Hand-over note after the visit to the national postal service.

Their sorting centres can't staff the night shift for hand-driven stackers. They want a driverless fork stacker that collects wide parcel carriers and sets them on racks. They will tender for 100 a year. Every point below gets checked at acceptance, and their own fitters will do the servicing. It's a middle-priced truck.

- Rated load 1,000 kg at 600 mm load centre, lift 1,600 mm. Laden lifting at 100 mm/s or more.
- The carriers exist. Each has two tunnels, open to the floor, 786 mm between centres, 150 mm wide and 100 mm high.
- 1.2 m/s or more on long runs. It may creep into a bay.
- No more than 1,500 mm long, 1,250 mm wide and 2,600 mm high. It must turn within a radius of 1,400 mm. The mezzanine lift allows 750 kg for the empty truck.
- Indoors, dry, smooth concrete, door sills up to 10 mm. Nothing may be laid in the floor to guide it.
- The 24 V charging docks are installed. They touch one side of the truck at two points, 280 and 350 mm above the floor, and reach from 540 to 580 mm off the lane's centre line.
- Ten years' work: about 500,000 lifts, half of them at full load.
- People walk in the same aisles, so ISO 3691-4 applies. Staff need to read the truck's state on the spot and drive it by hand when it is stuck.

On our side: we are a steel fabrication shop. At this number nobody will pay for steel moulds or press tools, and our brake can't fold a deep, narrow channel.

**Design reasoning**

**Where 1,000 kg can stand**

The load case is 9.81 kN, 600 mm in front of the carriage. I first try a counterbalanced truck. With forks of 880 mm, the length limit leaves 620 mm for the body. Even with the front wheels right at the carriage face and all 750 kg at the far end, 750 × 620 = 465,000 kg mm faces 1,000 × 600 = 600,000. It tips. So wheels must stand out beneath the load, and the carrier's tunnels let them in. Each fork gets a leg beneath it.

The 100 mm of height is spent from the floor up: 15 clearance, a leg 50 high, 15 free, and a fork top of 10. That puts the lowered fork at 90. A solid forged fork would need its own height above the leg, so I weld an open one: two bars of 20 mm and a top plate, 125 wide, straddling a leg of 75 with 5 mm each side.

The load wheels' pivots lie 742.5 in front of the carriage and the drive wheel 237 behind it. The legs take 837/979.5 of the load, or 8.4 kN. One wheel a leg would carry 4.2 kN, and a 72 × 42 polyurethane wheel is rated 3.4. I put two on a rocker, at 2.1 kN each plus an estimated 0.3 from the truck. The rocker swings ±7.8° against a stop pin, which gives 13.6 mm between its wheels for a sill.

Base and legs are flame cut in one piece from 50 mm S355 plate. At a leg's root, 4,800 N × 792 mm / 31,250 mm³ = 122 MPa, and the load's share is 106. The flank welds of a separate leg would begin just there; scaled from the heel weld's life below, they would last 350,000 × (86 / 106)³ = 187,000 full lifts, which is too few. In one piece, each leg runs into the base in ground radii of 12. They are cut back from the base's front edge, since the lowered fork bars stand only 5 off, and end where the castor housings' front walls begin, so these keep their footing; their welds stop short of the legs. Such a radius about doubles the stress, to 212 MPa. A ground flame-cut edge bears 140 two million times, so the roots last 2,000,000 × (140 / 212)³ = 576,000 full lifts. The price is more plate: what lies between the legs is left over for smaller parts.

**One wheel that drives and steers**

Two driven wheels, steered by their speed difference, would need swivelling load wheels, and these don't fit between the fork's bars. One steered drive wheel lets the load wheels stay straight. At 90° the truck pivots between its rockers, and its bumper corner sweeps 1,230 mm. A single wheel in the middle of a wide base lets it rock, so a sprung castor stands at each side.

The drive unit sweeps a radius of 114. I fold the body's front wall forward into a nose between the mast's uprights, which keeps the body short. A 1.5 kW motor stands upright over the steering bearing: 4.8 N m × 24 × 0.92 = 106 N m, or 1.0 kN at the tyre. Rolling 1,650 kg at an assumed 2% takes 0.32 kN. At 3,000 rpm the truck does 1.37 m/s.

The wheel load is at most 7.8 kN, even with the whole truck's weight added to its share of the load; the tyre carries 8.8. Scrubbing on the spot takes about 0.7 × 7,800 × 0.0175 = 96 N m. The servo gives 35 × 80/18 × 0.97 = 151 N m through one gear pair. It has no brake, so the servo holds the angle, except in an emergency stop, which cuts its torque; what holds the wheel then must be solved before release. A steel stop acts at ±95°, 5° past the controller's range.

The bearing sits on a milled plate that is screwed in, since welding would pull its seat. Two spigoted pillars fix the gears' centre distance.

A spring-applied brake closes when power fails. Laden, 8 × 24 / 0.105 = 1.8 kN stops the truck from full speed in about 0.9 m. I don't want it stronger: empty, and with the rotor's inertia, it slows the truck at an estimated 0.25 g, and with the forks down the legs would lift at 0.4. Fully raised, carriage and inner mast bring the centre of gravity from about 460 up to 850, and this limit down to 0.22; a softer stop for that case has to be worked out.

**Lifting past the nose**

A single fixed mast would have to stand about 2,100 tall all the time. Rods that push a chain crosshead need a guide anyway, so I let an inner mast be that guide. Lowered, its crosshead is 1,325 high. A central cylinder would stand among the nose, the chains and the pallet camera, so two slim ones go outside the uprights.

They push 800, and two leaf chains double it to 1,600. The force is 2 × 1,126 kg × 9.81 plus the inner mast, 22.7 kN. On two 32 mm pistons that is 141 bar before friction; the relief valve opens at 180. A pump of 6 l/min gives 124 mm/s at the forks. Each chain holds 5.5 kN and breaks at 44.5.

The carriage's rollers are 320 apart. The load alone gives 9,810 × 655 / 320 / 2 = 10 kN each, about 10.5 with the carriage. The contact pressure on the channel is 0.418 √(10,500 × 210,000 / (23 × 32.8)) = 715 MPa. The two inner channels bend at 6.7 kN m / 78,200 mm³ = 86 MPa.

At the fork's heel, 4,905 × 600 gives 86 MPa of tension on top and 138 MPa of compression below. The top weld decides the fork's life. I bevel the carriage plate by 15 mm over each fork, fill the bevel, and grind the toes.

**Seeing, stopping and charging**

With nothing in the floor, the truck finds its way by a lidar. It stands on a post, its foot at 2,245 and its top at 2,300, above the crosshead's highest point of 2,125. Two safety scanners watch the bumper end. With the forks ahead or more than 300 up, speed is held to 0.3 m/s. A slow truck still crushes, so safety scanners must watch the fork end too and stop it; where they can see past a carrier, what width that costs, and how the truck can still drive up to a carrier or rack, has to be worked out. Emergency buttons, scanners and bumper act on the safety controller, which cuts brake, contactor and drives.

The dock's height and reach put the copper contacts on a small tower at the truck's edge. Its back plate is welded on, because our brake can't close that channel. A 100 Ah lithium battery lies in a bay above the drive.

Cables to the carriage run over pulleys beside the chain sheaves, so their length stays constant; springs keep them taut. The steered unit's leads arch between two clamps.

**Making and mending a hundred**

Plate is laser or flame cut, bars and channels are sawn, and the frames are welded. The legs' slots are milled, since the rockers have only 0.55 of play a side in them, and a flame can't cut 50 mm plate that closely. The legs' cross holes are bored from outside. The crowned cover, deck, head and screen housing are vacuum formed ABS, which needs only a cheap mould but asks for draft; I give 3°. Battery, gearbox, motors, cylinders, rollers and sensors are bought.

The welded chassis gets its load wheels and castors first, then drive plate, bearing and motor through the open back, and the gearbox from below. The outer mast is bolted on, the inner mast and carriage drop in from above, and the crosshead closes them. Power pack, electrics, post and covers follow. For service the cover comes off alone, a plug isolates the battery, and a worn drive wheel drops through the base.

**Against the tender**

- 1,000 kg at 600 mm: the parts worked out above carry it; the whole truck is to be tested with a proof load, once its sideways stability with the load up is worked out.
- Lift 1,600 mm: met, fork top from 90 to 1,690. Lifting speed: met, 124 mm/s by pump flow.
- Tunnels: met, forks 125 wide, 786 apart, 90 high.
- Racks: the legs reach 855 in beneath them and stand 65 high, their wheels 72; the buyer must say whether that room is free.
- Travel: met, 1.37 m/s with the forks trailing.
- Size: met as drawn, 1,334 × 1,110 × 2,300, over projector, contacts and lidar; whether the 140 left in width, only 22 of it on the dock's side before the dock's 580, is enough for the scanners at the fork end is to be checked. Turning: met, 1,230.
- Mass: estimated at 650 kg; to be weighed.
- Sills: 13.6 at the rockers and 15 under the legs; to be tested laden, since the legs sag. Not met from a standstill: at a square 10 mm edge two load wheels need 0.96 × 4.8 = 4.6 kN, and the drive peaks at 300 / 0.105 = 2.9. A run-up must be worked out, or the buyer asked for ramps.
- Guidance without floor marks: provided; to be tested on site.
- Dock: met, contacts at 280 and 350 high, 558 out, 24 V.
- 250,000 full lifts: I estimate 350,000 for the heel weld, if it bears 48 MPa two million times, and 576,000 for the legs' roots; to be tested. The weld's spare 100,000 cover the other 250,000 lifts up to 1,000 × ∛0.4 = 737 kg; the buyer must name their loads.
- ISO 3691-4: not met with the forks ahead, where no safety scanner looks and only the creep speed protects people; the rest is to be assessed.
- Local screen and hand pendant: met.
- Service by their fitters: to be tried with them.
- Price: not costed.

The weak spots are ones I chose. The load wheels are small, and tandem pairs scrub in tight turns. The roller tracks are unhardened channel at 715 MPa, so wear needs watching. Hydraulic reserve is modest.

The model below still lacks the scanners at the fork end. I won't release it for building until it has them.

design.py (build123d, millimetres) builds the pieces and their assembly, and ends with product, the parts list, where each made piece names the folder of its shop programs. Its other words: bodies: what moves as one, the first standing still; joins: how the copies of a body hold; joints: a tree, each at 0 in the pose drawn; stops: copies that meet at the end of a range; couples: gears, screws, belts and cables; rolls: how it runs on the floor; cables: drawn only; order: each copy with the way it comes from, and how far; show: about six seconds of the product at work; along: threaded on before the wire is fixed; carries: the load of its use; yearly: how many are made in a year; spec: the ratings, loads, sizes and flows of such a product; drives: what moves each axis; tools: tool points with their payload; unit: two parts of one bought reducer or screw. Part 1 of 5:

FILE: design.py
"""Driverless slim stacker with a wide base: 1,000 kg at 600 mm, lift 1,600 mm.

The forks point to -y, y = 0 is the carriage's face and x = 0 the centre line. Most pieces that occur
once are drawn on this datum, those of the inner mast and the carriage with the forks lowered.
"""

import functools
import math

from build123d import *


# Lift
STROKE = 800
MAST_UP = 100
FORKS_UP = 2 * MAST_UP
PAYLOAD, LOAD_CENTRE = 1000, 600

# Base, legs and load wheels
BASE_LOW, BASE_TOP = 15, 65
BASE_HALF, BASE_FRONT, BASE_REAR, BASE_CORNER = 532, 50, 378, 95
BUMPER_T, BUMPER_H, BUMPER_Z, BUMPER_LIP_T, BUMPER_SCREW_Z = 20, 36, 35, 3, 59
LIFT_EYE = (335, 325)  # M16 for the eye bolts that tow the truck, or raise its back for a new drive wheel
TRACK_X = 393
LEG_W, LEG_TIP, LEG_NOSE_R = 75, -855, 25
LEG_IN, LEG_OUT, TOE_W = TRACK_X - LEG_W / 2, TRACK_X + LEG_W / 2, 20  # the toe carries the base's front edge on past the castor
ROOT_R, ROOT_W = 12, 24  # ground radii, cut back from the base's front edge as far as the castor housings' walls
LOAD_WHEEL_D, LOAD_WHEEL_W, LOAD_HUB_D, WHEEL_SHIM_T = 72, 42, 57, 1
AXLE_PITCH, AXLE_D, AXLE_END_D, AXLE_PIN_D = 100, 20, 15, 5
AXLE_Z = LOAD_WHEEL_D / 2
LINK_T, LINK_GAP, LINK_NOTCH = 5, LOAD_WHEEL_W + 2 * WHEEL_SHIM_T + 0.1, 12  # of the rocker
STOP_PIN_D, STOP_PIN_L, STOP_PIN_UP = 6, 16, 22
ROCK = round(math.degrees(math.asin((LINK_NOTCH - STOP_PIN_D) / 2 / STOP_PIN_UP)), 1)
SLOT_W, SLOT_L, SLOT_R, SLOT_Y = 55.2, 182, 11, -742.5  # the rocker swings freely in it, even with links of the thickest sheet
AXLE_PIN_X = -(LEG_W + SLOT_W) / 4
BEARING_D, BEARING_W, SHIM_T = 47, 14, 2  # ball bearing 6204 and shim DIN 988
BEARING_SEAT = BEARING_D - 0.01  # M7
FIT, PRESS = 0.02, 0.04  # play and interference of a finely turned shaft in its bore
LEAD = 0.5  # lead-in chamfer

# Castors and their housings
CASTOR_X, CASTOR_Y, CASTOR_ROOM = 481, 128, 112
CASTOR_D, CASTOR_TRAIL, CASTOR_HOLES = 60, 15, 56
POD_X, POD_W, POD_TOP, POD_T, POD_R = (288, 526), 132, 136, 8, 10
POD_HOLES_X, POD_HOLES_Z = (339, 433), 92
POD_END_TOP = 162
POD_CABLE_X, CABLE_SLOT = 412, (50, 24)

# Cover, deck and skirt
COVER_HALF, COVER_FRONT, COVER_EDGE = 288, 160, 240
COVER_CROWN, COVER_BAND, CROWN_R, CORNER_R = 371, 347, 1500, 70
COVER_LOW, COVER_TOP, SHOULDER_Z, WING_LOW = 190, 960, (812, 852), 872
COVER_WALL, DRAFT, SLOPE, SLOPE_FROM, BLEND_R = 2.6, 3, 10, 175, 12
RECESS_HALF, RECESS_LOW, RECESS_DEEP, RECESS_SAG, RECESS_R, RECESS_FLANK = 135, 335, 9, 15, 35, 33
DECK_FRONT, DECK_Z, DECK_L, DECK_RIM, DECK_H, DECK_BEVEL, DECK_WALL = 158, 964, 194, 13, 26, 22, 3
DISH_X, DISH_Y, DISH_D, DISH_FLOOR_D, DISH_DEEP = 226, 62, 64, 44, 10
DECK_SCREW_Y = (45, 115)
DECK_SLOT, DECK_SLOT_Y = (170, 40), 45
SKIRT_T, SKIRT_Z, SKIRT_REAR, SKIRT_FLAT, SKIRT_CORNER = 5, (66, 188), 365, 135, (275, 343)
SKIRT_SCREW_Z = (92, 150)
SKIRT_WINDOW, SKIRT_WINDOW_Z = (56, 14), 172

# Body
WALL_Y, WALL_T, WALL_R, WALL_TOP = 150, 6, 10, 967
WALL_IN = WALL_Y + WALL_T
NOSE_Y, NOSE_HALF = 107, 92
NOSE_ROOT = NOSE_HALF + WALL_Y - NOSE_Y
SIDE_T, SIDE_L, SIDE_TOP = 10, 108, 940
SIDE_X = COVER_HALF - COVER_WALL / math.cos(math.radians(DRAFT)) + (COVER_FRONT - WALL_Y) * math.tan(math.radians(DRAFT))
WALL_HALF = round(SIDE_X - SIDE_T - WALL_T * math.tan(math.radians(DRAFT)) - 0.02, 2)
COVER_SCREWS = [(99, 260), (99, 520), (99, 780), (50, 910)]  # along the side wall, and height
PROP, PROP_X = 25, 115
PROP_Y = SKIRT_REAR - SKIRT_T - PROP / 2
LEDGE_BOLT_X, LEDGE_BOLT_Z = 105, (192, 240)
LEDGE_SPAN, LEDGE_T, LEDGE_LOW, LEDGE_SCREW = (-11, 34), 25, 178, 21  # along the nose's flank from its bolts
CHEEK_X, CHEEK_T, BAY_LOW, BAY_REAR, SHELF_T = 170, 10, 660, 296, 6  # battery bay
SHELF_SCREW_Y, BAY_Y = (180, 276), (WALL_IN + BAY_REAR) / 2
BATTERY, BATTERY_HOLES = (320, 138, 220), (240, 80)
PANEL_HALF, PANEL_Z, PANEL_T, PANEL_SCREW_Z = 182, (650, 890), 5, (690, 865)
NAME_PLATE, NAME_PLATE_Z = (150, 70), 750
WIRE_BOX_SCREWS = [(x, z) for x in (-52, 52) for z in (906, 941)]
WIRE_Y, LID_HOLE = 132, 14
VENT, VENT_PITCH, VENT_COUNT, VENT_Z = (130, 8), 22, 6, 440  # behind the carriage
LOW_SWITCH, HIGH_SWITCH = (170, 220), (0, 878)  # the low one is uncovered at 300 of fork lift

# Drive and steering unit
STEER_Y, SWING_R = 237, 122
WHEEL_D, WHEEL_W, WHEEL_PCD = 210, 70, 76
WHEEL_Z, WHEEL_PULL = WHEEL_D / 2, 66  # the wheel is pulled off its flange, and drops through the base
DRIVE_PLATE_Z, DRIVE_PLATE_T, DRIVE_PLATE_BORE, REGISTER = 255, 25, 160, 3
DRIVE_PLATE_TOP, DRIVE_PLATE_HALF = DRIVE_PLATE_Z + DRIVE_PLATE_T, 266
SLEW_BORE, SLEW_D, SLEW_W, SLEW_PITCH, SLEW_IN_PCD, SLEW_OUT_PCD = 90, 210, 25, 147.5, 112, 187
SLEW_Z, REGISTER_D = DRIVE_PLATE_TOP - REGISTER, SLEW_D + 0.15
MODULE, GEAR_TEETH, PINION_TEETH, BACKLASH = 2.5, 80, 18, 0.15
GEAR_Z, GEAR_W, GEAR_PAD, GEAR_PAD_D, GEAR_SPIGOT, GEAR_BORE = SLEW_Z + SLEW_W, 24, 2, 136, 5, 70
GEAR_SINK = 9
PINION_X, PINION_W, PINION_L, PINION_HUB = MODULE * (GEAR_TEETH + PINION_TEETH) / 2, 26, 36, 34
PINION_BORE, KEY, PINION_KEY_L, MOTOR_KEY_L = 19, 6, 32, 20
PINION_KEY_TO = PINION_BORE / 2 + 2.8  # keyway DIN 6885
MOTOR_Z, MOTOR_D, MOTOR_L, MOTOR_PCD, MOTOR_SHAFT = GEAR_Z + GEAR_PAD + GEAR_W, 130, 162, 150, 19
BRAKE_Z, BRAKE_D, BRAKE_L, BRAKE_PCD = MOTOR_Z + MOTOR_L, 103, 42.8, 90
COUNTER_X, HELICAL_RATIO, BEVEL_RATIO = 60, 4, 6
PILLAR_D, PILLAR_L, PILLAR_X, PILLAR_Y = 25, 56, 150, 45
SPIGOT_D, SPIGOT_L, SPIGOT_SEAT = 16, 4, 4.5  # the pillars' ends sit in bored seats, and so fix the gears' centre distance
SERVO_PLATE_T, SERVO_D, SERVO_PCD, SERVO_PILOT, SERVO_PLATE_X = 10, 70, 62, 52, (86, 134, 168)
SERVO_Z = DRIVE_PLATE_TOP + PILLAR_L + SERVO_PLATE_T
STEER_STOP, STOP_FLANK, STOP_R, STOP_T, MOTOR_FLANGE_T = 95, 24.5, (66, 110), 8, 10  # the controller steers to 90
LOOP_X, LOOP_UP, LOOP_HOLES, LOOP_BRACKET_T = (-73, 100), 38, 58, 3  # the steered unit's leads arch from one clamp to the other
LOOP_CLAMP, LOOP_OUT = (72, 14, 15), 8
LOOP_LEADS = [(-19, 5), (-10, 8), (0, 8), (10, 8), (19, 5)]  # place and diameter: encoder, three phases, brake
LOOP_FOOT_HOLES = [(-43, s * 17) for s in (1, -1)]

# Power pack
PUMP_X, PUMP_Y, TANK, PUMP_HOLES = -210, 240, (108, 150), (70, 132)
HOSE_Z, HOSE_HOLE = 205, (-118, 182)
HARNESS_HOLES, HARNESS_D = [(-125, 303), (212, 280)], 56
CHARGE_HOLE, LOW_CABLE_X, BUMPER_CABLE = (24, 100), -8, (-180, 325)

# Mast
MAST_Y, RAIL_DEEP, RAIL_W, RAIL_T = 101, 90, 40, 12
OUTER_X, OUTER_TOP = 230, 1270
INNER_X, INNER_Z = OUTER_X - RAIL_W - 3, (70, 1295)
MAST_ROLLER_Z, CARRIAGE_ROLLER_Z = (100, 440), (128, 448)  # 10.5 kN a roller, 715 MPa on its track
ROLLER_D, ROLLER_TREAD, ROLLER_W, ROLLER_BORE = 65.6, 24, 18, 30  # picked from graded sizes to suit the channel
STUB_D, STUB_OUT, STUB_END, STUB_SPIGOT, STUB_IN = 36, 7, 28.7, 16, 5  # its foot is fillet welded all round, 5 leg
STUB_GROOVE = (28.6, 1.6)  # circlip groove DIN 471
PAD_D, PAD_SUNK, PAD_L, PAD_SHIM_T = 22, 4, 5.5, 0.5  # shims set the side play to 0.3
MAST_FOOT, DOWEL_AT, DOWEL_D, DOWEL_L = (44, 60, 12), (255, 91), 10, 30  # dowels in the base fix the uprights' gauge
CYLINDER_X, CYLINDER_D, ROD_D, PISTON_D, SEAT_Z, SEAT_T = 252, 40, 25, 32, 340, 20
COLLAR_Z, COLLAR_T, COLLAR_W = (805, 1186), 10, 48
LUG_Z, LUG_W, LUG_H, LUG_T = (120, 920), 44, 60, 20
TIE_Z, TIE_T, TIE_HALF, TIE_TONGUE, TIE_LOW, TIE_SCREW_Z = (1200, 1262), 12, 276, 135, 995, 1084
FOOT_TIE, FOOT_TIE_Y = (15, 25), 95
CROSSHEAD_HALF, CROSSHEAD_T, ROD_SEAT_H = 277, 30, 6.5
CROSSHEAD_SCREW_X, CROSSHEAD_SCREW_Y = 214, 19
CHAIN_X, CHAIN_D, SHEAVE_Y, SHEAVE_Z = 95, 12, 93, 1248  # the crosshead passes 3 over chains and pulleys, and keeps both in their grooves
SHEAVE_TREAD, SHEAVE_FLANGE, SHEAVE_W, SHEAVE_GROOVE = 64, 76, 32, 24  # ISO 4347 for leaf chain BL444 of 12.7 pitch
CHAIN_R = (SHEAVE_TREAD + CHAIN_D) / 2
SHEAVE_BEARING_D, SHEAVE_BEARING_W = 42, 30  # roller bearing SL04 5004
HANGER_T, HANGER_W, HANGER_PLAY = 8, 50, 0.3
HANGER_X = SHEAVE_BEARING_W / 2 + SHIM_T + HANGER_PLAY + HANGER_T / 2
PULLEY_D, PULLEY_FLOOR, PULLEY_BORE, PULLEY_W, PULLEY_GROOVE, LEAD_D = 88, 75, AXLE_D + 0.1, 16, 6, 5
LEAD_R = (PULLEY_FLOOR + LEAD_D) / 2
PULLEY_X = CHAIN_X - HANGER_X - HANGER_T / 2 - SHIM_T - PULLEY_W / 2
PIN_HEAD, PIN_GRIP = (26, 3), 2 * HANGER_X + HANGER_T + SHIM_T + PULLEY_W + 0.2
MAST_ANCHOR_Z, CARRIAGE_ANCHOR_Z, ANCHOR_LUG_T, ANCHOR_L = 1130, 260, 20, 55
LEAD_SPRING_D, LEAD_SPRING_IN, LEAD_SPRING_L, LEAD_GRIP_L = 10, 8, 80, 12  # the spring keeps a carriage lead taut, and gives 40 to a worn chain
GUIDE_D, GUIDE_BORE, GUIDE_IN, GUIDE_FLANGE, GUIDE_SPIGOT = 9, 6, 8, (14, 2), (7.6, 15)
GUARD_T, GUARD_FROM, GUARD_SCREW_Y = 3, 203, 37

# Carriage and forks
PLATE_HALF, PLATE_Z, PLATE_T, PLATE_CHAMFER, PLATE_R = 500, (45, 455), 25, (120, 140), 14
RIM_T, RIM_W = 6, 20
WINDOW, WINDOW_Z, NOTCH_W, NOTCH_TOP = (75, 60), 347, 90, 114
BRACKET_T, BRACKET_Z, BRACKET_REAR = 15, (95, 483), 128
BRACKET_X = INNER_X - RAIL_W - 3 - BRACKET_T / 2
FORKS_SPARE = INNER_Z[1] - BRACKET_Z[1] - STROKE  # room for setting the chains
FORK_L, FORK_W, FORK_H, FORK_TOP, FORK_TOP_T, FORK_BAR_T, FORK_TIP_R = 880, 125, 50, 90, 10, 20, 10
FORK_TAPER, FORK_TIP_H, SHANK_TOP = 560, 22, 280
HEEL_Y, HEEL_GAP = FORK_TAPER - FORK_L, 1.5  # from here back the bars are of full height, and the top lies between them with a root gap
HEEL_BEVEL = 15  # in the carriage plate over each fork, filled by the heel's weld
HEEL_BEVEL_Z, HEEL_BEVEL_RUN, HEEL_BEVEL_R = FORK_TOP - 1, FORK_W - 2, HEEL_BEVEL + 1  # it runs out round the corners of the notch
FORK_SLOT, FORK_SLOT_Y = (100, 40), -475
REST_PAD, REST_PAD_Y = (68, 30, 14), SLOT_Y  # 1 over the leg, across its slot; a laden fork lands on it, clear of tip sensor, conduit and wheels
TIP_SENSOR_Y = -855  # behind the ends of the fork bars
CONDUIT_D, CONDUIT_T, CONDUIT_Y = 8, 1.5, (-790, -30)  # keeps the tip sensor's cable off the load wheels
CONDUIT_X, CONDUIT_Z = FORK_W / 2 - FORK_BAR_T - CONDUIT_D / 2, FORK_TOP - FORK_TOP_T - CONDUIT_D / 2
LOAD_SWITCH_Z, LOAD_SWITCH_WINDOW, LOAD_SWITCH_HOLES = FORK_TOP + 13, (30, 25), 42  # it looks through the plate from 3 behind its face
JUNCTION_Z, JUNCTION_HOLES, CARRIAGE_CABLE_Y, CARRIAGE_CABLE_Z = 215, 88, 38, 300
LEAD_CLAMP_Z, LEAD_CLAMP_HOLES = 390, 28

# Post, head and screen housing
POST, POST_T, POST_R, POST_Y, POST_TOP = (120, 60), 5, 8, 198, 2184
SHELF_Z, POST_SHELF_T, POST_FOOT_T, POST_FOOT_HALF, POST_FOOT_REAR = 1248, 12, 10, 222, 238
POST_LOW = SHELF_Z + POST_SHELF_T + POST_FOOT_T
POST_SCREWS = [(x, POST_Y + y) for x in (-135, 135) for y in (-22, 26)]
STRUT_W, STRUT_T, STRUT_FOOT_X, STRUT_TOP = 26, 20, 215, 1690
HATCH, HATCH_T, HATCH_Z = (106, 590), 1.5, 1630
HATCH_HOLES = [(x, z) for x in (-44, 44) for z in (-280, 0, 280)]
HEAD_HALF, HEAD_Y, HEAD_NOSE, HEAD_TOP, HEAD_PLATE_T, HEAD_R = 130, (165, 352), (45, 392), 2260, 6, 12
HEAD_LOW = POST_TOP + HEAD_PLATE_T
HEAD_EDGE_R, HEAD_SCREW_Y = 7, (186, 328)
LIDAR_Y, LIDAR_D, HEAD_CAMERA_Y, HEAD_CAMERA_HOLES = 312, 58, 335, 78
STAND, STAND_T, LIDAR_HOLES, LIDAR_PLUG_X, LIDAR_WAY = (60, 80, 55), 5, (34, 66), 12, 62  # the lidar stands on steel, and the shell lifts off over it
STAND_TOP = HEAD_LOW + STAND[2]
LAMP_Y, PROJECTOR_Y, LAMP_Z = 280, 215, 2220
PROJECTOR_HOLES = [(-18, 0), (18, 0)]
SHELL_WALL, SHELL_LUG, RUN_ON, HEAD_GAP, CONSOLE_GAP = 2.5, (16, 24, 6), 22, 0.5, 0.3
CONSOLE_HALF, CONSOLE_REAR, CONSOLE_TOP, CONSOLE_BROW, CONSOLE_R = 135, 283, 1246, (45, 26), 12
CONSOLE_FRONT = WALL_Y + TIE_T
CONSOLE_SCREW_Z, CONSOLE_NOTCH = (1025, 1180), (100, 218)
SCREEN, SCREEN_R, SCREEN_Z, SCREEN_HOLES = (112, 82), 3.5, 1113, (128, 92)
BEZEL, BEZEL_T, BEZEL_R = (152, 110), 2, 6
BUTTON_PITCH, BUTTON_Z, KEY_AT, SOCKET_AT = 40, 994, (43, 1044), (238, 1021)
BARREL_HOLE = 22.5  # panel hole of IEC 60947-5-1

# Charging tower, pendant and low sensors
TOWER_X, TOWER_TOP, TOWER_T = (393, 548), 448, 4
TOWER_SCREWS = [(462, 88), (512, 88)]
CONTACT, CONTACT_Z, CONTACT_HOLES, CONTACT_STUD = (84, 150), 315, (68, 134), 35
CONTACT_WINDOW = (44, 110)  # behind the contact plate
HOLDER_Y, HOLDER_Z, HOLDER_W, HOLDER_T, HOLDER_OUT, PENDANT_OUT = 42, 650, 64, 3, 72, 40
HOLDER_SCREWS = [(y, -32) for y in (-20, 20)]
SCANNER_X, SCANNER_Y, SCANNER_HOLES = 478, 322, 78
CLIP_X, CLIP_Y, CLIP_OUT = 260, 266, 11
LOW_SENSOR, LOW_SENSOR_X, LOW_SENSOR_Z, LOW_SENSOR_HOLES = 96, -74, 121, 80
LOW_BRACKET_Y, LOW_BRACKET_T = 80, 4

# Bought electrical units: width, height, depth, middle across, middle height, screws
DRIVES = {
    "Traction drive": (96, 150, 60, 220, 555, 4),
    "Steering drive": (76, 80, 60, 230, 385, 4),
    "Pump controller": (88, 130, 55, -226, 775, 4),
    "Main contactor": (56, 60, 60, 220, 745, 2),
    "Main fuse": (56, 60, 34, 230, 850, 2),
    "Steering fuse": (56, 20, 30, 225, 672, 2),
}
CONTROLS = {
    "Navigation computer": (140, 80, 45, -85, 722, 4),
    "Safety controller": (96, 80, 45, 48, 722, 4),
    "DC converter": (60, 80, 40, 131, 722, 2),
    "Ethernet switch": (100, 44, 26, 80, 846, 2),
}
BOARD, BOARD_T, BOARD_AT, BOARD_HOLES, STANDOFF_L = (130, 70), 1.6, (-75, 846), (120, 60), 10
BOARD_PLUG_PITCH = 21

PITCH = {3: 0.5, 4: 0.7, 5: 0.8, 6: 1, 8: 1.25, 10: 1.5, 12: 1.75, 16: 2}
CLEAR = {3: 3.4, 4: 4.5, 5: 5.5, 6: 6.6, 8: 9, 10: 11, 12: 13, 16: 17.5}
UP, DOWN, REAR, FRONT, RIGHT, LEFT = (0, 0, 1), (0, 0, -1), (0, 1, 0), (0, -1, 0), (1, 0, 0), (-1, 0, 0)
SIDES = (1, -1)
ON_FLOOR = (Align.CENTER, Align.CENTER, Align.MIN)


def tan(degrees):
    return math.tan(math.radians(degrees))


def facing(at, normal, across=None):
    """A place whose z axis is the normal; on an upright face its y axis points up."""
    if across is None:
        across = RIGHT if abs(normal[2]) == 1 else Vector(UP).cross(Vector(normal))
    return Plane(at, across, normal).location


def grid(across, along, x=0, y=0):
    return [(x + i * across / 2, y + j * along / 2) for i in SIDES for j in SIDES]


def ring_of(diameter, count, start=0):
    return [(diameter / 2 * math.cos(a), diameter / 2 * math.sin(a)) for a in (math.radians(start + 360 * k / count) for k in range(count))]


def mirrored(points):
    """The outline whose right half is given."""
    return [*points, *[(-x, y) for x, y in reversed(points)]]


def block(x, y, z, mode=Mode.ADD):
    """A box between two values on each axis."""
    with Locations((sum(x) / 2, sum(y) / 2, sum(z) / 2)):
        Box(abs(x[1] - x[0]), abs(y[1] - y[0]), abs(z[1] - z[0]), mode=mode)


def post(diameter, low, high, mode=Mode.ADD):
    """A cylinder along z between two heights."""
    with Locations((0, 0, low)):
        Cylinder(diameter / 2, high - low, align=ON_FLOOR, mode=mode)


def bore(diameter, depth, places):
    """Holes that go in against each place's z axis."""
    with Locations(*places):
        post(diameter, -depth, 0, Mode.SUBTRACT)


def tapped(size, depth, places):
    """Blind threads, drilled three pitches deeper."""
    core, deep = round(size - PITCH[size] + 0.01, 1) / 2, depth + 3 * PITCH[size]
    with Locations(*places):
        add(turned([(0, 0), (size / 2, 0), (size / 2, -depth), (core, -depth), (core, -deep), (0, -deep - core / tan(59))]), mode=Mode.SUBTRACT)


def blind(diameter, depth, places):
    """Holes that end in the drill's point."""
    r = diameter / 2
    with Locations(*places):
        add(turned([(0, 0), (r, 0), (r, -depth), (0, -depth - r / tan(59))]), mode=Mode.SUBTRACT)


def lead_in(diameter, places):
    """Chamfers the mouths of bores."""
    with Locations(*places):
        add(turned([(0, 0), (diameter / 2 + LEAD, 0), (diameter / 2, -LEAD), (0, -LEAD)]), mode=Mode.SUBTRACT)


def turned(profile):
    """The solid of a profile of (radius, z) about z."""
    with BuildPart() as solid:
        with BuildSketch(Plane.XZ):
            Polygon(*counterclockwise(profile), align=None)
        revolve(axis=Axis.Z)
    return solid.part


def counterclockwise(points):
    area = sum(a[0] * b[1] - b[0] * a[1] for a, b in zip(points, [*points[1:], points[0]]))
    return points if area > 0 else points[::-1]


def outline(points):
    """A flat shape through points (x, y), or (x, y, radius) for a round corner."""
    with BuildSketch() as shape:
        Polygon(*counterclockwise([p[:2] for p in points]), align=None)
        for x, y, radius in (p for p in points if len(p) == 3):
            fillet(shape.vertices().sort_by_distance((x, y, 0))[0], radius)
    return shape.sketch


def bent(points, thickness, *radii):
    """The section of a bent sheet: it lies to the left of the line through the points; radii are inside the bends."""
    line = [Vector(p) for p in points]
    ways = [(b - a).normalized() for a, b in zip(line, line[1:])]
    near, far = [], []
    for k, point in enumerate(line):
        before, after = ways[max(k - 1, 0)], ways[min(k, len(ways) - 1)]
        other = point + Vector(UP).cross(before + after) * (thickness / (1 + before.dot(after)))
        turn = before.cross(after).Z
        radius = radii[(k - 1) % len(radii)]
        near.append((point.X, point.Y, radius + thickness * (turn > 0))[: 3 if turn else 2])
        far.append((other.X, other.Y, radius + thickness * (turn < 0))[: 3 if turn else 2])
    return outline(near + far[::-1])


def teeth(count):
    """An involute spur gear, 20 degrees, with a tooth on +x."""
    pitch = MODULE * count / 2
    base, root, tip = pitch * math.cos(math.radians(20)), pitch - 1.25 * MODULE, pitch + MODULE
    start = max(base, root + 0.35 * MODULE)

    def half(radius):
        pressure = math.acos(min(1, base / radius))
        return (math.pi * MODULE / 2 - BACKLASH) / (2 * pitch) + tan(20) - math.radians(20) - math.tan(pressure) + pressure

    def at(radius, angle):
        return (radius * math.cos(angle), radius * math.sin(angle))

    flank = [start + (tip - start) * k / 4 for k in range(5)]
    heel = [(root + (start - root) * u**2, 0.33 * MODULE * (1 - u) ** 1.6 / root) for u in (0, 0.35, 0.7, 1)]
    foot, step = half(root) + heel[0][1], 2 * math.pi / count
    edges = []
    for a in (k * step for k in range(count)):
        edges += [
            Edge.make_spline([Vector(at(r, a - half(r) - more)) for r, more in heel]),
            Edge.make_spline([Vector(at(r, a - half(r))) for r in flank]),
            Edge.make_line(at(tip, a - half(tip)), at(tip, a + half(tip))),
            Edge.make_spline([Vector(at(r, a + half(r))) for r in reversed(flank)]),
            Edge.make_spline([Vector(at(r, a + half(r) + more)) for r, more in reversed(heel)]),
            Edge.make_line(at(root, a + foot), at(root, a + step - foot)),
        ]
    return Face(Wire(edges))


# Frames that several pieces share
STEER = Pos(0, STEER_Y, 0)
AXLE = facing((0, 0, WHEEL_Z), RIGHT)
SERVO = STEER * Pos(PINION_X, 0, SERVO_Z)
INNER = Pos(0, 0, MAST_UP)
CARRIAGE = Pos(0, 0, FORKS_UP)
DECK = Pos(0, DECK_FRONT, DECK_Z) * Rot(-SLOPE, 0, 0)
SIDE_WALL = {s: Pos(s * SIDE_X, WALL_Y, 0) * Rot(0, 0, s * DRAFT) for s in SIDES}
SCANNERS = [Pos(s * SCANNER_X, SCANNER_Y, BASE_TOP) * Rot(0, 0, -s * 45) for s in SIDES]
UNIT = {name: facing((x, WALL_IN, z), REAR) for name, (_, _, _, x, z, _) in DRIVES.items()}
UNIT |= {name: facing((x, BAY_REAR + PANEL_T, z), REAR) for name, (_, _, _, x, z, _) in CONTROLS.items()}
BOARD_SEAT = facing((BOARD_AT[0], BAY_REAR, BOARD_AT[1]), REAR)
BUMPER_SCREWS = [facing((x, BASE_REAR, BUMPER_SCREW_Z), REAR) for x in (-330, -110, 110, 330)] + [facing((s * BASE_HALF, 240, BUMPER_SCREW_Z), (s, 0, 0)) for s in SIDES]
LEDGE_BOLTS = [facing((s * LEDGE_BOLT_X, NOSE_Y + LEDGE_BOLT_X - NOSE_HALF, z), (s, -1, 0)) for s in SIDES for z in LEDGE_BOLT_Z]
LEDGES = [Pos(s * LEDGE_BOLT_X, NOSE_Y + LEDGE_BOLT_X - NOSE_HALF) * Rot(0, 0, 90 - 45 * s) * Pos(0, s * (WALL_T + LEDGE_T / 2)) for s in SIDES]
DRIVE_PLATE_SCREWS = [at * Pos(LEDGE_SCREW, 0, DRIVE_PLATE_TOP) for at in LEDGES] + [Pos(s * PROP_X, PROP_Y, DRIVE_PLATE_TOP) for s in SIDES]
PILLARS = [STEER * Pos(PILLAR_X, s * PILLAR_Y, DRIVE_PLATE_TOP) for s in SIDES]
LOOP_SEATS = [facing((LOOP_X[0] + LOOP_OUT, 0, LOOP_UP), LEFT), facing((LOOP_X[1], STEER_Y, BAY_LOW - SHELF_T), DOWN, REAR)]
SCANNER_SCREWS = [at * Pos(s * SCANNER_HOLES / 2, 0, 0) for at in SCANNERS for s in SIDES]
CLIPS = [Pos(s * CLIP_X, CLIP_Y, BASE_TOP) for s in SIDES]
CLIP_SCREWS = [at * Pos(0, CLIP_OUT) for at in CLIPS]
LOW_BRACKET_SCREWS = [Pos(LOW_SENSOR_X + s * 25, LOW_BRACKET_Y - 19, BASE_TOP) for s in SIDES]
CAMERA_SCREWS = [facing((s * 52, PLATE_T, WINDOW_Z), REAR) for s in SIDES]
JUNCTION_SCREWS = [facing((s * JUNCTION_HOLES / 2, PLATE_T, JUNCTION_Z), REAR) for s in SIDES]
LEAD_CLAMPS = [facing((s * PULLEY_X, PLATE_T, LEAD_CLAMP_Z), REAR) for s in SIDES]
LEAD_CLAMP_SCREWS = [at * Pos(s * LEAD_CLAMP_HOLES / 2, 0) for at in LEAD_CLAMPS for s in SIDES]
LOAD_SWITCHES = [facing((s * TRACK_X, PLATE_T, LOAD_SWITCH_Z), REAR) for s in SIDES]
LOAD_SWITCH_SCREWS = [at * Pos(s * LOAD_SWITCH_HOLES / 2, 0) for at in LOAD_SWITCHES for s in SIDES]


def unit_holes(name):
    width, height, *_, screws = (DRIVES | CONTROLS)[name]
    corners = grid(width - 12, height + 12)
    return corners if screws == 4 else corners[::3]


def unit_screws(names):
    return [UNIT[name] * Pos(x, y, 0) for name in names for x, y in unit_holes(name)]


# ---------------------------------------------------------------- chassis


def base_plan(grow, front):
    return outline([(BASE_HALF + grow, front), (BASE_HALF + grow, BASE_REAR + grow, BASE_CORNER + grow), (-BASE_HALF - grow, BASE_REAR + grow, BASE_CORNER + grow), (-BASE_HALF - grow, front)])


def chassis_plan():
    """The base with both legs."""
    root = BASE_FRONT + ROOT_R
    half = [
        (LEG_IN - ROOT_W, BASE_FRONT), (LEG_IN - ROOT_W, root, 5), (LEG_IN, root, ROOT_R), (LEG_IN, LEG_TIP, LEG_NOSE_R),
        (LEG_OUT, LEG_TIP, LEG_NOSE_R), (LEG_OUT, root, ROOT_R), (LEG_OUT + ROOT_W, root, 5), (LEG_OUT + ROOT_W, BASE_FRONT),
        (BASE_HALF, BASE_FRONT), (BASE_HALF, BASE_REAR, BASE_CORNER),
    ]
    return outline(half + [(-x, *rest) for x, *rest in reversed(half)])


def make_base_plate():
    """One plate from the legs' tips to the bumper: no weld lies where a leg is bent most."""
    with BuildPart() as base:
        with BuildSketch(Plane.XY.offset(BASE_LOW)):
            add(chassis_plan())
            with Locations((0, STEER_Y)):
                Circle(SWING_R, mode=Mode.SUBTRACT)
                RectangleRounded(WHEEL_PULL + WHEEL_W / 2 + 3, WHEEL_D + 4, 12, align=(Align.MAX, Align.CENTER), mode=Mode.SUBTRACT)
            with Locations(*[(s * TRACK_X, SLOT_Y) for s in SIDES]):
                RectangleRounded(SLOT_W, SLOT_L, SLOT_R, mode=Mode.SUBTRACT)
            with Locations(*[(s * BASE_HALF, BASE_FRONT + TOE_W) for s in SIDES]):
                RectangleRounded(2 * (BASE_HALF - LEG_OUT), CASTOR_Y + CASTOR_ROOM / 2 - BASE_FRONT - TOE_W, ROOT_R, align=(Align.CENTER, Align.MIN), mode=Mode.SUBTRACT)
        extrude(amount=BASE_TOP - BASE_LOW)
        bore(25, BASE_TOP - BASE_LOW, [(*BUMPER_CABLE, BASE_TOP)])
        bore(9, BASE_REAR - BUMPER_CABLE[1], [facing((BUMPER_CABLE[0], BASE_REAR, BUMPER_Z), REAR)])
        for size, (x, y) in ((16, LIFT_EYE), (DOWEL_D - FIT, DOWEL_AT)):
            bore(size, BASE_TOP - BASE_LOW, [(s * x, y, BASE_TOP) for s in SIDES])
        tapped(5, 13, BUMPER_SCREWS + SCANNER_SCREWS + CLIP_SCREWS + LOW_BRACKET_SCREWS)
        pivots = [facing((s * LEG_OUT, SLOT_Y, AXLE_Z), (s, 0, 0)) for s in SIDES]
        bore(AXLE_D, LEG_W, pivots)
        lead_in(AXLE_D, pivots)
        bore(STOP_PIN_D - FIT, LEG_W / 2, [at * Pos(0, STOP_PIN_UP) for at in pivots])
        bore(AXLE_PIN_D, BASE_TOP - BASE_LOW, [(s * (TRACK_X + AXLE_PIN_X), SLOT_Y, BASE_TOP) for s in SIDES])
    return base.part


def make_rocker_link():
    """Two carry a leg's pair of wheels; the stop pin stands in the notch."""
    end = AXLE_PITCH / 2 + 14
    half = [(15, -20, 30), (end, -13, 10), (end, 13, 10), (13, STOP_PIN_UP + 4, 10)]
    with BuildPart() as link:
        with BuildSketch():
            add(outline(half + [(-x, y, r) for x, y, r in reversed(half)]))
            Circle(AXLE_D / 2, mode=Mode.SUBTRACT)
            with GridLocations(AXLE_PITCH, 0, 2, 1):
                Circle(AXLE_END_D / 2, mode=Mode.SUBTRACT)
            with Locations((0, STOP_PIN_UP + 6)):
                RectangleRounded(LINK_NOTCH, 20, 2, mode=Mode.SUBTRACT)
        extrude(amount=LINK_T / 2, both=True)
    return link.part


def rocker_pin_profile():
    r, end = (AXLE_D - 2 * FIT) / 2, LEG_W / 2
    return [(r - 1, end), (r, end - 1), (r, 1 - end), (r - 1, -end)]


def make_rocker_pin():
    with BuildPart() as pin:
        add(turned([(0, LEG_W / 2), *rocker_pin_profile(), (0, -LEG_W / 2)]))
        bore(AXLE_PIN_D, AXLE_D, [facing((0, AXLE_D / 2, AXLE_PIN_X), REAR)])
    return pin.part


def load_axle_profile():
    """One half, from the end that is pressed into a link."""
    r, tight, shoulder = (AXLE_D - FIT) / 2, (AXLE_END_D + PRESS) / 2, LINK_GAP / 2
    return [(tight - LEAD, shoulder + LINK_T), (tight, shoulder + LINK_T - LEAD), (tight, shoulder), (r - LEAD, shoulder), (r, shoulder - LEAD)]


def make_load_axle():
    half = [(0, LINK_GAP / 2 + LINK_T), *load_axle_profile()]
    with BuildPart() as axle:
        add(turned([*half, *[(r, -z) for r, z in reversed(half)]]))
    return axle.part


def make_bulkhead():
    """The body's front wall; its nose makes room for the steered wheel between the mast's uprights."""
    half = [(NOSE_HALF, NOSE_Y), (NOSE_ROOT, WALL_Y), (WALL_HALF, WALL_Y)]
    with BuildPart() as wall:
        with BuildSketch(Plane.XY.offset(BASE_TOP)):
            add(bent([(-x, y) for x, y in reversed(half)] + half, WALL_T, WALL_R))
        extrude(amount=WALL_TOP - BASE_TOP)
        with BuildSketch(Plane.XZ):
            with Locations(*[(s * CYLINDER_X, z) for s in SIDES for z in LUG_Z]):
                Circle(CLEAR[16] / 2)
            with Locations(*[(s * CYLINDER_X, HOSE_Z) for s in SIDES]):
                SlotOverall(60, 22, rotation=90)
            with Locations((0, VENT_Z)):
                with GridLocations(VENT_PITCH, 0, VENT_COUNT, 1):
                    SlotOverall(*VENT, rotation=90)
            with Locations(*WIRE_BOX_SCREWS):
                Circle(CLEAR[6] / 2)
            with Locations(LOW_SWITCH, HIGH_SWITCH):
                Circle(12 / 2)
            with Locations((LOW_CABLE_X, BASE_TOP)):
                Rectangle(14, 18)
        extrude(amount=-WALL_IN, mode=Mode.SUBTRACT)
        bore(5, WALL_T, unit_screws(DRIVES))
        bore(CLEAR[10], WALL_T, LEDGE_BOLTS)
    return wall.part


def make_nose_lid():
    with BuildPart() as lid:
        with BuildSketch(Plane.XY.offset(WALL_TOP)):
            add(outline(mirrored([(NOSE_HALF - 2, NOSE_Y + 2), (NOSE_ROOT + 2, WALL_IN)])))
            with Locations((0, WIRE_Y), *[(s * PULLEY_X, SHEAVE_Y + LEAD_R) for s in SIDES]):
                Circle(LID_HOLE / 2, mode=Mode.SUBTRACT)
        extrude(amount=WALL_T)
    return lid.part


def make_side_wall(side):
    with BuildPart() as wall:
        block((0, -side * SIDE_T), (0, SIDE_L), (BASE_TOP, SIDE_TOP))
        holes = COVER_SCREWS + [(HOLDER_Y + y, HOLDER_Z + z) for y, z in HOLDER_SCREWS if side > 0]
        bore(5, SIDE_T, [facing((0, y, z), (side, 0, 0)) for y, z in holes])
        if side > 0:
            with BuildSketch(Plane.YZ):
                with Locations(CHARGE_HOLE):
                    SlotOverall(*CABLE_SLOT, rotation=90)
            extrude(amount=-SIDE_T, mode=Mode.SUBTRACT)
    return wall.part


def make_prop():
    with BuildPart() as prop:
        block((-PROP / 2, PROP / 2), (-PROP / 2, PROP / 2), (BASE_TOP, DRIVE_PLATE_Z))
        bore(8, PROP, [facing((0, PROP / 2, z), REAR) for z in SKIRT_SCREW_Z])
        tapped(10, 18, [(0, 0, DRIVE_PLATE_Z)])
    return prop.part


def make_drive_ledge():
    """Bolted up last, against the drive plate as it lies on the props, so that the plate stays flat."""
    with BuildPart() as ledge:
        block(LEDGE_SPAN, (-LEDGE_T / 2, LEDGE_T / 2), (LEDGE_LOW, DRIVE_PLATE_Z))
        bore(10, LEDGE_T, [facing((0, LEDGE_T / 2, z), REAR) for z in LEDGE_BOLT_Z])
        tapped(10, 18, [(LEDGE_SCREW, 0, DRIVE_PLATE_Z)])
    return ledge.part


def make_drive_plate():
    """Screwed in, so that no weld pulls the bearing's seat."""
    front = WALL_IN + 2
    half = [(NOSE_HALF - 5, NOSE_Y + WALL_T + 2), (NOSE_ROOT - 5, front), (DRIVE_PLATE_HALF, front), (DRIVE_PLATE_HALF, 312), (228, 343), (130, SKIRT_REAR - SKIRT_T)]
    with BuildPart() as plate:
        with BuildSketch(Plane.XY.offset(DRIVE_PLATE_Z)):
            add(outline(mirrored(half)))
            with Locations((0, STEER_Y)):
                Circle(DRIVE_PLATE_BORE / 2, mode=Mode.SUBTRACT)
            with Locations(HOSE_HOLE):
                Circle(13, mode=Mode.SUBTRACT)
            with Locations((DRIVE_PLATE_HALF, front)):
                RectangleRounded(56, 76, 12, mode=Mode.SUBTRACT)  # for the right cylinder's hose
            with Locations(*HARNESS_HOLES):
                Circle(HARNESS_D / 2, mode=Mode.SUBTRACT)
        extrude(amount=DRIVE_PLATE_T)
        for size, depth, seats in ((REGISTER_D, REGISTER, [(0, STEER_Y, DRIVE_PLATE_TOP)]), (SPIGOT_D, SPIGOT_SEAT, PILLARS)):
            bore(size, depth, seats)
            lead_in(size, seats)
        bore(CLEAR[8], DRIVE_PLATE_T, [(x, y, DRIVE_PLATE_TOP) for x, y in grid(*PUMP_HOLES, PUMP_X, PUMP_Y)])
        bore(CLEAR[10], DRIVE_PLATE_T, DRIVE_PLATE_SCREWS)
        bore(8, DRIVE_PLATE_T, [(x, y + STEER_Y, DRIVE_PLATE_TOP) for x, y in ring_of(SLEW_OUT_PCD, 12, 15)])
        bore(10, DRIVE_PLATE_T, PILLARS)
    return plate.part


def on_deck(along, height):
    point = (DECK * Pos(0, along, height)).position
    return point.Y, point.Z


def make_bay_cheek():
    """One side of the battery bay; its top carries the deck."""
    ceiling = DECK_H - DECK_WALL
    with BuildPart() as cheek:
        with BuildSketch(Plane.YZ):
            add(outline([(WALL_IN, BAY_LOW), (BAY_REAR, BAY_LOW), (BAY_REAR, 930), on_deck(130, ceiling), on_deck(30, ceiling), (180, 950), (WALL_IN, 950)]))
            with Locations((226, 919)):
                RectangleRounded(104, 46, 12, mode=Mode.SUBTRACT)
        extrude(amount=CHEEK_T / 2, both=True)
        tapped(6, 15, [facing((0, BAY_REAR, z), REAR) for z in PANEL_SCREW_Z] + [facing((0, y, BAY_LOW), DOWN) for y in SHELF_SCREW_Y])
        tapped(5, 11, [DECK * Pos(0, y, ceiling) for y in DECK_SCREW_Y])
    return cheek.part


SHELF_SCREWS = [(s * CHEEK_X, y) for s in SIDES for y in SHELF_SCREW_Y]


def make_battery_shelf():
    with BuildPart() as shelf:
        with BuildSketch(Plane.XY.offset(BAY_LOW)):
            with Locations((0, BAY_Y)):
                RectangleRounded(2 * CHEEK_X + 16, BAY_REAR - WALL_IN - 2, 6)
            with Locations(*SHELF_SCREWS, *grid(*BATTERY_HOLES, 0, BAY_Y)):
                Circle(CLEAR[6] / 2, mode=Mode.SUBTRACT)
        extrude(amount=-SHELF_T)
        bore(4, SHELF_T, [LOOP_SEATS[1] * Pos(s * LOOP_HOLES / 2, 0) for s in SIDES])
    return shelf.part


def make_castor_housing(charging):
    half = POD_W / 2
    with BuildPart() as pod:
        with BuildSketch(Plane.YZ.offset(POD_X[0])):
            add(bent([(half, BASE_TOP), (half, POD_TOP), (-half, POD_TOP), (-half, BASE_TOP)], POD_T, POD_R))
        extrude(amount=POD_X[1] - POD_X[0])
        bore(CLEAR[8], POD_T, [(x, y, POD_TOP) for x, y in grid(CASTOR_HOLES, CASTOR_HOLES, CASTOR_X)])
        if charging:
            with BuildSketch(Plane.XY.offset(POD_TOP)):
                with Locations((POD_CABLE_X, 0)):
                    SlotOverall(*CABLE_SLOT, rotation=90)
            extrude(amount=-POD_T, mode=Mode.SUBTRACT)
            bore(5, POD_T, [facing((x, s * half, z), (0, s, 0)) for x, z in TOWER_SCREWS for s in SIDES])
        else:
            bore(18, POD_T, [facing((x, half, POD_HOLES_Z), REAR) for x in POD_HOLES_X])
    return pod.part


def make_housing_end():
    half = POD_W / 2
    with BuildPart() as end:
        with BuildSketch(Plane.YZ):
            add(outline([(half, BASE_TOP), (half, POD_END_TOP, 12), (-half, POD_END_TOP, 12), (-half, BASE_TOP)]))
        extrude(amount=POD_T / 2, both=True)
    return end.part


# ---------------------------------------------------------------- steering


def steering_gear_profile():
    spigot, tip, top = (SLEW_BORE - 0.03) / 2, MODULE * (GEAR_TEETH + 2) / 2, GEAR_PAD + GEAR_W
    return [(spigot - 0.5, -GEAR_SPIGOT), (spigot, 0.5 - GEAR_SPIGOT), (spigot, 0), (GEAR_PAD_D / 2, 0), (GEAR_PAD_D / 2, GEAR_PAD), (tip, GEAR_PAD), (tip, top)]


def make_steering_gear():
    top = GEAR_PAD + GEAR_W
    with BuildPart() as gear:
        with BuildSketch(Plane.XY.offset(GEAR_PAD)):
            add(teeth(GEAR_TEETH))
        extrude(amount=GEAR_W)
        add(turned([(0, -GEAR_SPIGOT), *steering_gear_profile()[:5], (0, GEAR_PAD)]))
        post(GEAR_BORE, -GEAR_SPIGOT, top, Mode.SUBTRACT)
        lead_in(GEAR_BORE, [(0, 0, top)])
        with Locations(*[(x, y, top) for x, y in ring_of(SLEW_IN_PCD, 12)]):
            CounterBoreHole(CLEAR[8] / 2, 7, GEAR_SINK)
        bore(8, GEAR_W, [(x, y, top) for x, y in ring_of(MOTOR_PCD, 4, 45)])
    return gear.part


def make_steering_pinion():
    with BuildPart() as pinion:
        with BuildSketch():
            add(teeth(PINION_TEETH))
        extrude(amount=PINION_W)
        post(PINION_HUB, PINION_W, PINION_L)
        with BuildSketch():
            Circle(PINION_BORE / 2)
            Rectangle(PINION_KEY_TO, KEY, align=(Align.MIN, Align.CENTER))
        extrude(amount=PINION_L, mode=Mode.SUBTRACT)
        lead_in(PINION_BORE, [(0, 0, PINION_L)])
    return pinion.part


def pillar_end():
    """A spigot, from its tip down to the shoulder at z = 0."""
    r = (SPIGOT_D - FIT) / 2
    return [(r - LEAD, SPIGOT_L), (r, SPIGOT_L - LEAD), (r, 0), (PILLAR_D / 2, 0)]


def make_pillar():
    end = [(CLEAR[10] / 2, SPIGOT_L), *pillar_end()]
    with BuildPart() as pillar:
        add(turned([*[(r, PILLAR_L + z) for r, z in end], *[(r, -z) for r, z in reversed(end)]]))
        lead_in(CLEAR[10], [(0, 0, PILLAR_L + SPIGOT_L)])
    return pillar.part


SPIGOT_SEATS = [facing((PILLAR_X - PINION_X, s * PILLAR_Y, -SERVO_PLATE_T), DOWN) for s in SIDES]


def make_servo_plate():
    """Its slanted flanks point at the steering axis, and meet the steering stop."""
    near, knee, far = SERVO_PLATE_X
    half = [(near, near * tan(STOP_FLANK), 2), (knee, knee * tan(STOP_FLANK), 10), (far, knee * tan(STOP_FLANK), 10)]
    with BuildPart() as plate:
        with BuildSketch():
            add(outline([(x - PINION_X, s * y, r) for s in SIDES for x, y, r in half[::s]]))
            Circle((SERVO_PILOT + FIT) / 2, mode=Mode.SUBTRACT)
            with Locations(*ring_of(SERVO_PCD, 4, 45)):
                Circle(CLEAR[5] / 2, mode=Mode.SUBTRACT)
        extrude(amount=-SERVO_PLATE_T)
        bore(CLEAR[10], SERVO_PLATE_T, SPIGOT_SEATS)
        bore(SPIGOT_D, SPIGOT_SEAT, SPIGOT_SEATS)
        lead_in(SPIGOT_D, SPIGOT_SEATS)
    return plate.part


STOP_HOLES = ring_of(MOTOR_PCD, 4, 45)[1:3]


def make_steering_stop():
    """A sector on the motor's flange."""
    inner, outer = STOP_R
    reach = 2 * outer / tan(180 - STEER_STOP - STOP_FLANK)
    with BuildPart() as stop:
        with BuildSketch():
            Circle(outer)
            Circle(inner, mode=Mode.SUBTRACT)
            add(outline([(0, 0), (-reach, 2 * outer), (-2 * outer, 0), (-reach, -2 * outer)]), mode=Mode.INTERSECT)
            with Locations(*STOP_HOLES):
                Circle(CLEAR[8] / 2, mode=Mode.SUBTRACT)
        extrude(amount=STOP_T)
    return stop.part

def make_loop_bracket():
    """Stands on the brake; the encoder's lead passes its neck."""
    face, wide = LOOP_X[0] + LOOP_OUT, LOOP_CLAMP[0] / 2
    with BuildPart() as bracket:
        with BuildSketch(Plane.XZ):
            add(bent([(face, LOOP_UP + 8), (face, 0), (-34, 0)], LOOP_BRACKET_T, LOOP_BRACKET_T))
        extrude(amount=wide, both=True)
        for s in SIDES:
            block((face, -50), (s * 10, s * wide), (0, LOOP_UP - 8), Mode.SUBTRACT)
            block((-50, 0), (s * 25, s * wide), (0, LOOP_BRACKET_T), Mode.SUBTRACT)
        bore(CLEAR[4], LOOP_BRACKET_T, [(x, y, LOOP_BRACKET_T) for x, y in LOOP_FOOT_HOLES])
        bore(4, LOOP_BRACKET_T, [LOOP_SEATS[0] * Pos(s * LOOP_HOLES / 2, 0) for s in SIDES])
    return bracket.part


# ---------------------------------------------------------------- mast


def make_upright(low, high, stubs=()):
    """A channel whose back lies on y = 0 and which opens toward +y."""
    with BuildPart() as rail:
        block((-RAIL_DEEP / 2, RAIL_DEEP / 2), (0, RAIL_W), (low, high))
        block((RAIL_T - RAIL_DEEP / 2, RAIL_DEEP / 2 - RAIL_T), (RAIL_T, RAIL_W), (low, high), Mode.SUBTRACT)
        if stubs:
            blind(STUB_SPIGOT, STUB_IN + 0.5, [facing((0, 0, z), FRONT) for z in stubs])
    return rail.part


def make_outer_upright():
    return make_upright(BASE_TOP, OUTER_TOP)


def make_inner_upright():
    return make_upright(*INNER_Z, MAST_ROLLER_Z)


def make_mast_foot():
    with BuildPart() as foot:
        Box(*MAST_FOOT)
        bore(DOWEL_D + FIT, MAST_FOOT[2], [(DOWEL_AT[0] - OUTER_X - MAST_FOOT[0] / 2, 0, MAST_FOOT[2] / 2)])
    return foot.part


def make_mast_lug(tapped_hole=True):
    with BuildPart() as lug:
        Box(LUG_W, LUG_T, LUG_H)
        if tapped_hole:
            bore(16, LUG_T, [facing((CYLINDER_X - OUTER_X - LUG_W / 2, LUG_T / 2, 0), REAR)])
    return lug.part


def make_tie_pad():
    return make_mast_lug(False)


def collar_plan():
    half = RAIL_DEEP / 2
    return outline([(0, -half), (COLLAR_W, -half, 4), (COLLAR_W, half, 4), (0, half)])


def make_cylinder_seat():
    with BuildPart() as seat:
        with BuildSketch():
            add(collar_plan())
            with Locations((CYLINDER_X - OUTER_X, 0)):
                Circle(20.5 / 2, mode=Mode.SUBTRACT)
        extrude(amount=SEAT_T / 2, both=True)
        lead_in(20.5, [(CYLINDER_X - OUTER_X, 0, SEAT_T / 2)])
        tapped(5, 12, [facing((CYLINDER_X - OUTER_X, -RAIL_DEEP / 2, 0), FRONT)])
    return seat.part


def make_cylinder_collar():
    with BuildPart() as collar:
        with BuildSketch():
            add(collar_plan())
            SlotCenterToCenter(2 * (CYLINDER_X - OUTER_X), CYLINDER_D + 0.6, mode=Mode.SUBTRACT)
        extrude(amount=COLLAR_T / 2, both=True)
        tapped(5, 12, [facing((CYLINDER_X - OUTER_X, -RAIL_DEEP / 2, 0), FRONT), facing((COLLAR_W, GUARD_SCREW_Y, 0), RIGHT)])
    return collar.part


def make_top_tie():
    """Joins the outer uprights; its tongue carries the chains and is the screen housing's back."""
    with BuildPart() as tie:
        with BuildSketch(Plane.XZ.offset(-WALL_Y)):
            add(outline(mirrored([(TIE_TONGUE, TIE_LOW), (TIE_TONGUE, TIE_Z[0]), (TIE_HALF, TIE_Z[0]), (TIE_HALF, TIE_Z[1])])))
            with Locations((0, TIE_SCREW_Z)):
                Circle(CLEAR[8] / 2, mode=Mode.SUBTRACT)
        extrude(amount=-TIE_T)
    return tie.part


def make_mast_anchor_lug():
    """The anchor stands far enough out for a weld above and below, and a socket on its nuts; a carriage lead passes beside it."""
    lead = PULLEY_X - CHAIN_X
    with BuildPart() as lug:
        block((round(lead) - 14, 20), (-18, WALL_Y - SHEAVE_Y - CHAIN_R), (-ANCHOR_LUG_T / 2, ANCHOR_LUG_T / 2))
        bore(CLEAR[12], ANCHOR_LUG_T, [(0, 0, ANCHOR_LUG_T / 2)])
        bore(GUIDE_D, ANCHOR_LUG_T, [(lead, LEAD_R - CHAIN_R, ANCHOR_LUG_T / 2)])
    return lug.part


def lead_guide_profile():
    """The spring's end coil is pushed onto the spigot's thicker root."""
    tight, flange, seat, root, spigot = GUIDE_D / 2 + PRESS, GUIDE_FLANGE[0] / 2, -GUIDE_FLANGE[1], LEAD_SPRING_IN / 2 + PRESS, GUIDE_SPIGOT[0] / 2
    return [(tight - LEAD, GUIDE_IN), (tight, GUIDE_IN - LEAD), (tight, 0), (flange, 0), (flange, seat), (root, seat), (root, seat - 2), (spigot, seat - 2), (spigot, seat - GUIDE_SPIGOT[1])]


def make_lead_guide():
    """Keeps a carriage lead off the lug's steel, and seats and guides its spring."""
    profile = lead_guide_profile()
    with BuildPart() as guide:
        add(turned([(GUIDE_BORE / 2, GUIDE_IN), *profile, (GUIDE_BORE / 2, profile[-1][1])]))
    return guide.part


def post_plate_plan(front):
    with BuildSketch() as plan:
        add(outline([(POST_FOOT_HALF, front), (POST_FOOT_HALF, POST_FOOT_REAR, 15), (-POST_FOOT_HALF, POST_FOOT_REAR, 15), (-POST_FOOT_HALF, front)]))
        with Locations((0, POST_Y)):
            SlotOverall(96, 40, mode=Mode.SUBTRACT)
    return plan.sketch


def make_post_shelf():
    with BuildPart() as shelf:
        with BuildSketch(Plane.XY.offset(SHELF_Z)):
            add(post_plate_plan(CONSOLE_FRONT))
        extrude(amount=POST_SHELF_T)
        bore(8, POST_SHELF_T, [(x, y, SHELF_Z + POST_SHELF_T) for x, y in POST_SCREWS])
    return shelf.part


def guard_screws(side):
    front = [facing((side * CYLINDER_X, MAST_Y - RAIL_DEEP / 2 - GUARD_T, z), FRONT) for z in (SEAT_Z - SEAT_T / 2, COLLAR_Z[0])]
    return front + [facing((side * (OUTER_X + COLLAR_W + GUARD_T), MAST_Y + GUARD_SCREW_Y, COLLAR_Z[1]), (side, 0, 0))]


def make_mast_guard(side):
    out, front = OUTER_X + COLLAR_W + GUARD_T, MAST_Y - RAIL_DEEP / 2 - GUARD_T
    line = [(side * GUARD_FROM, front), (side * out, front), (side * out, WALL_Y - 2)]
    with BuildPart() as guard:
        with BuildSketch(Plane.XY.offset(BASE_TOP + 2)):
            add(bent(line[::side], GUARD_T, GUARD_T))
        extrude(amount=OUTER_TOP - BASE_TOP - 2)
        bore(CLEAR[5], GUARD_T, guard_screws(side))
    return guard.part


def make_foot_tie():
    """Joins the inner uprights, and is the carriage's lower stop."""
    with BuildPart() as tie:
        Box(2 * (INNER_X - RAIL_T), *FOOT_TIE, align=ON_FLOOR)
    return tie.part


def make_crosshead_lug():
    with BuildPart() as lug:
        block((0, OUTER_X - INNER_X - 1), (-35, 35), (-LUG_T, 0))
        bore(10, LUG_T, [(CROSSHEAD_SCREW_X - INNER_X, s * CROSSHEAD_SCREW_Y, 0) for s in SIDES])
    return lug.part


def crosshead_screws():
    return grid(2 * CROSSHEAD_SCREW_X, 2 * CROSSHEAD_SCREW_Y) + [(s * CYLINDER_X, 0) for s in SIDES]


def make_crosshead():
    with BuildPart() as bar:
        with BuildSketch():
            RectangleRounded(2 * CROSSHEAD_HALF, RAIL_DEEP, 10)
        extrude(amount=CROSSHEAD_T)
        bore(CLEAR[10], CROSSHEAD_T, [(x, y, CROSSHEAD_T) for x, y in crosshead_screws()])
        tapped(5, 11, [facing((0, WIRE_Y - MAST_Y, 0), DOWN)])
    return bar.part


def make_sheave_hanger():
    with BuildPart() as hanger:
        with BuildSketch(Plane.YZ):
            Circle(HANGER_W / 2)
            Rectangle(HANGER_W, INNER_Z[1] - SHEAVE_Z, align=(Align.CENTER, Align.MIN))
            Circle(AXLE_D / 2, mode=Mode.SUBTRACT)
        extrude(amount=HANGER_T / 2, both=True)
        lead_in(AXLE_D, [facing((HANGER_T / 2, 0, 0), RIGHT)])
    return hanger.part
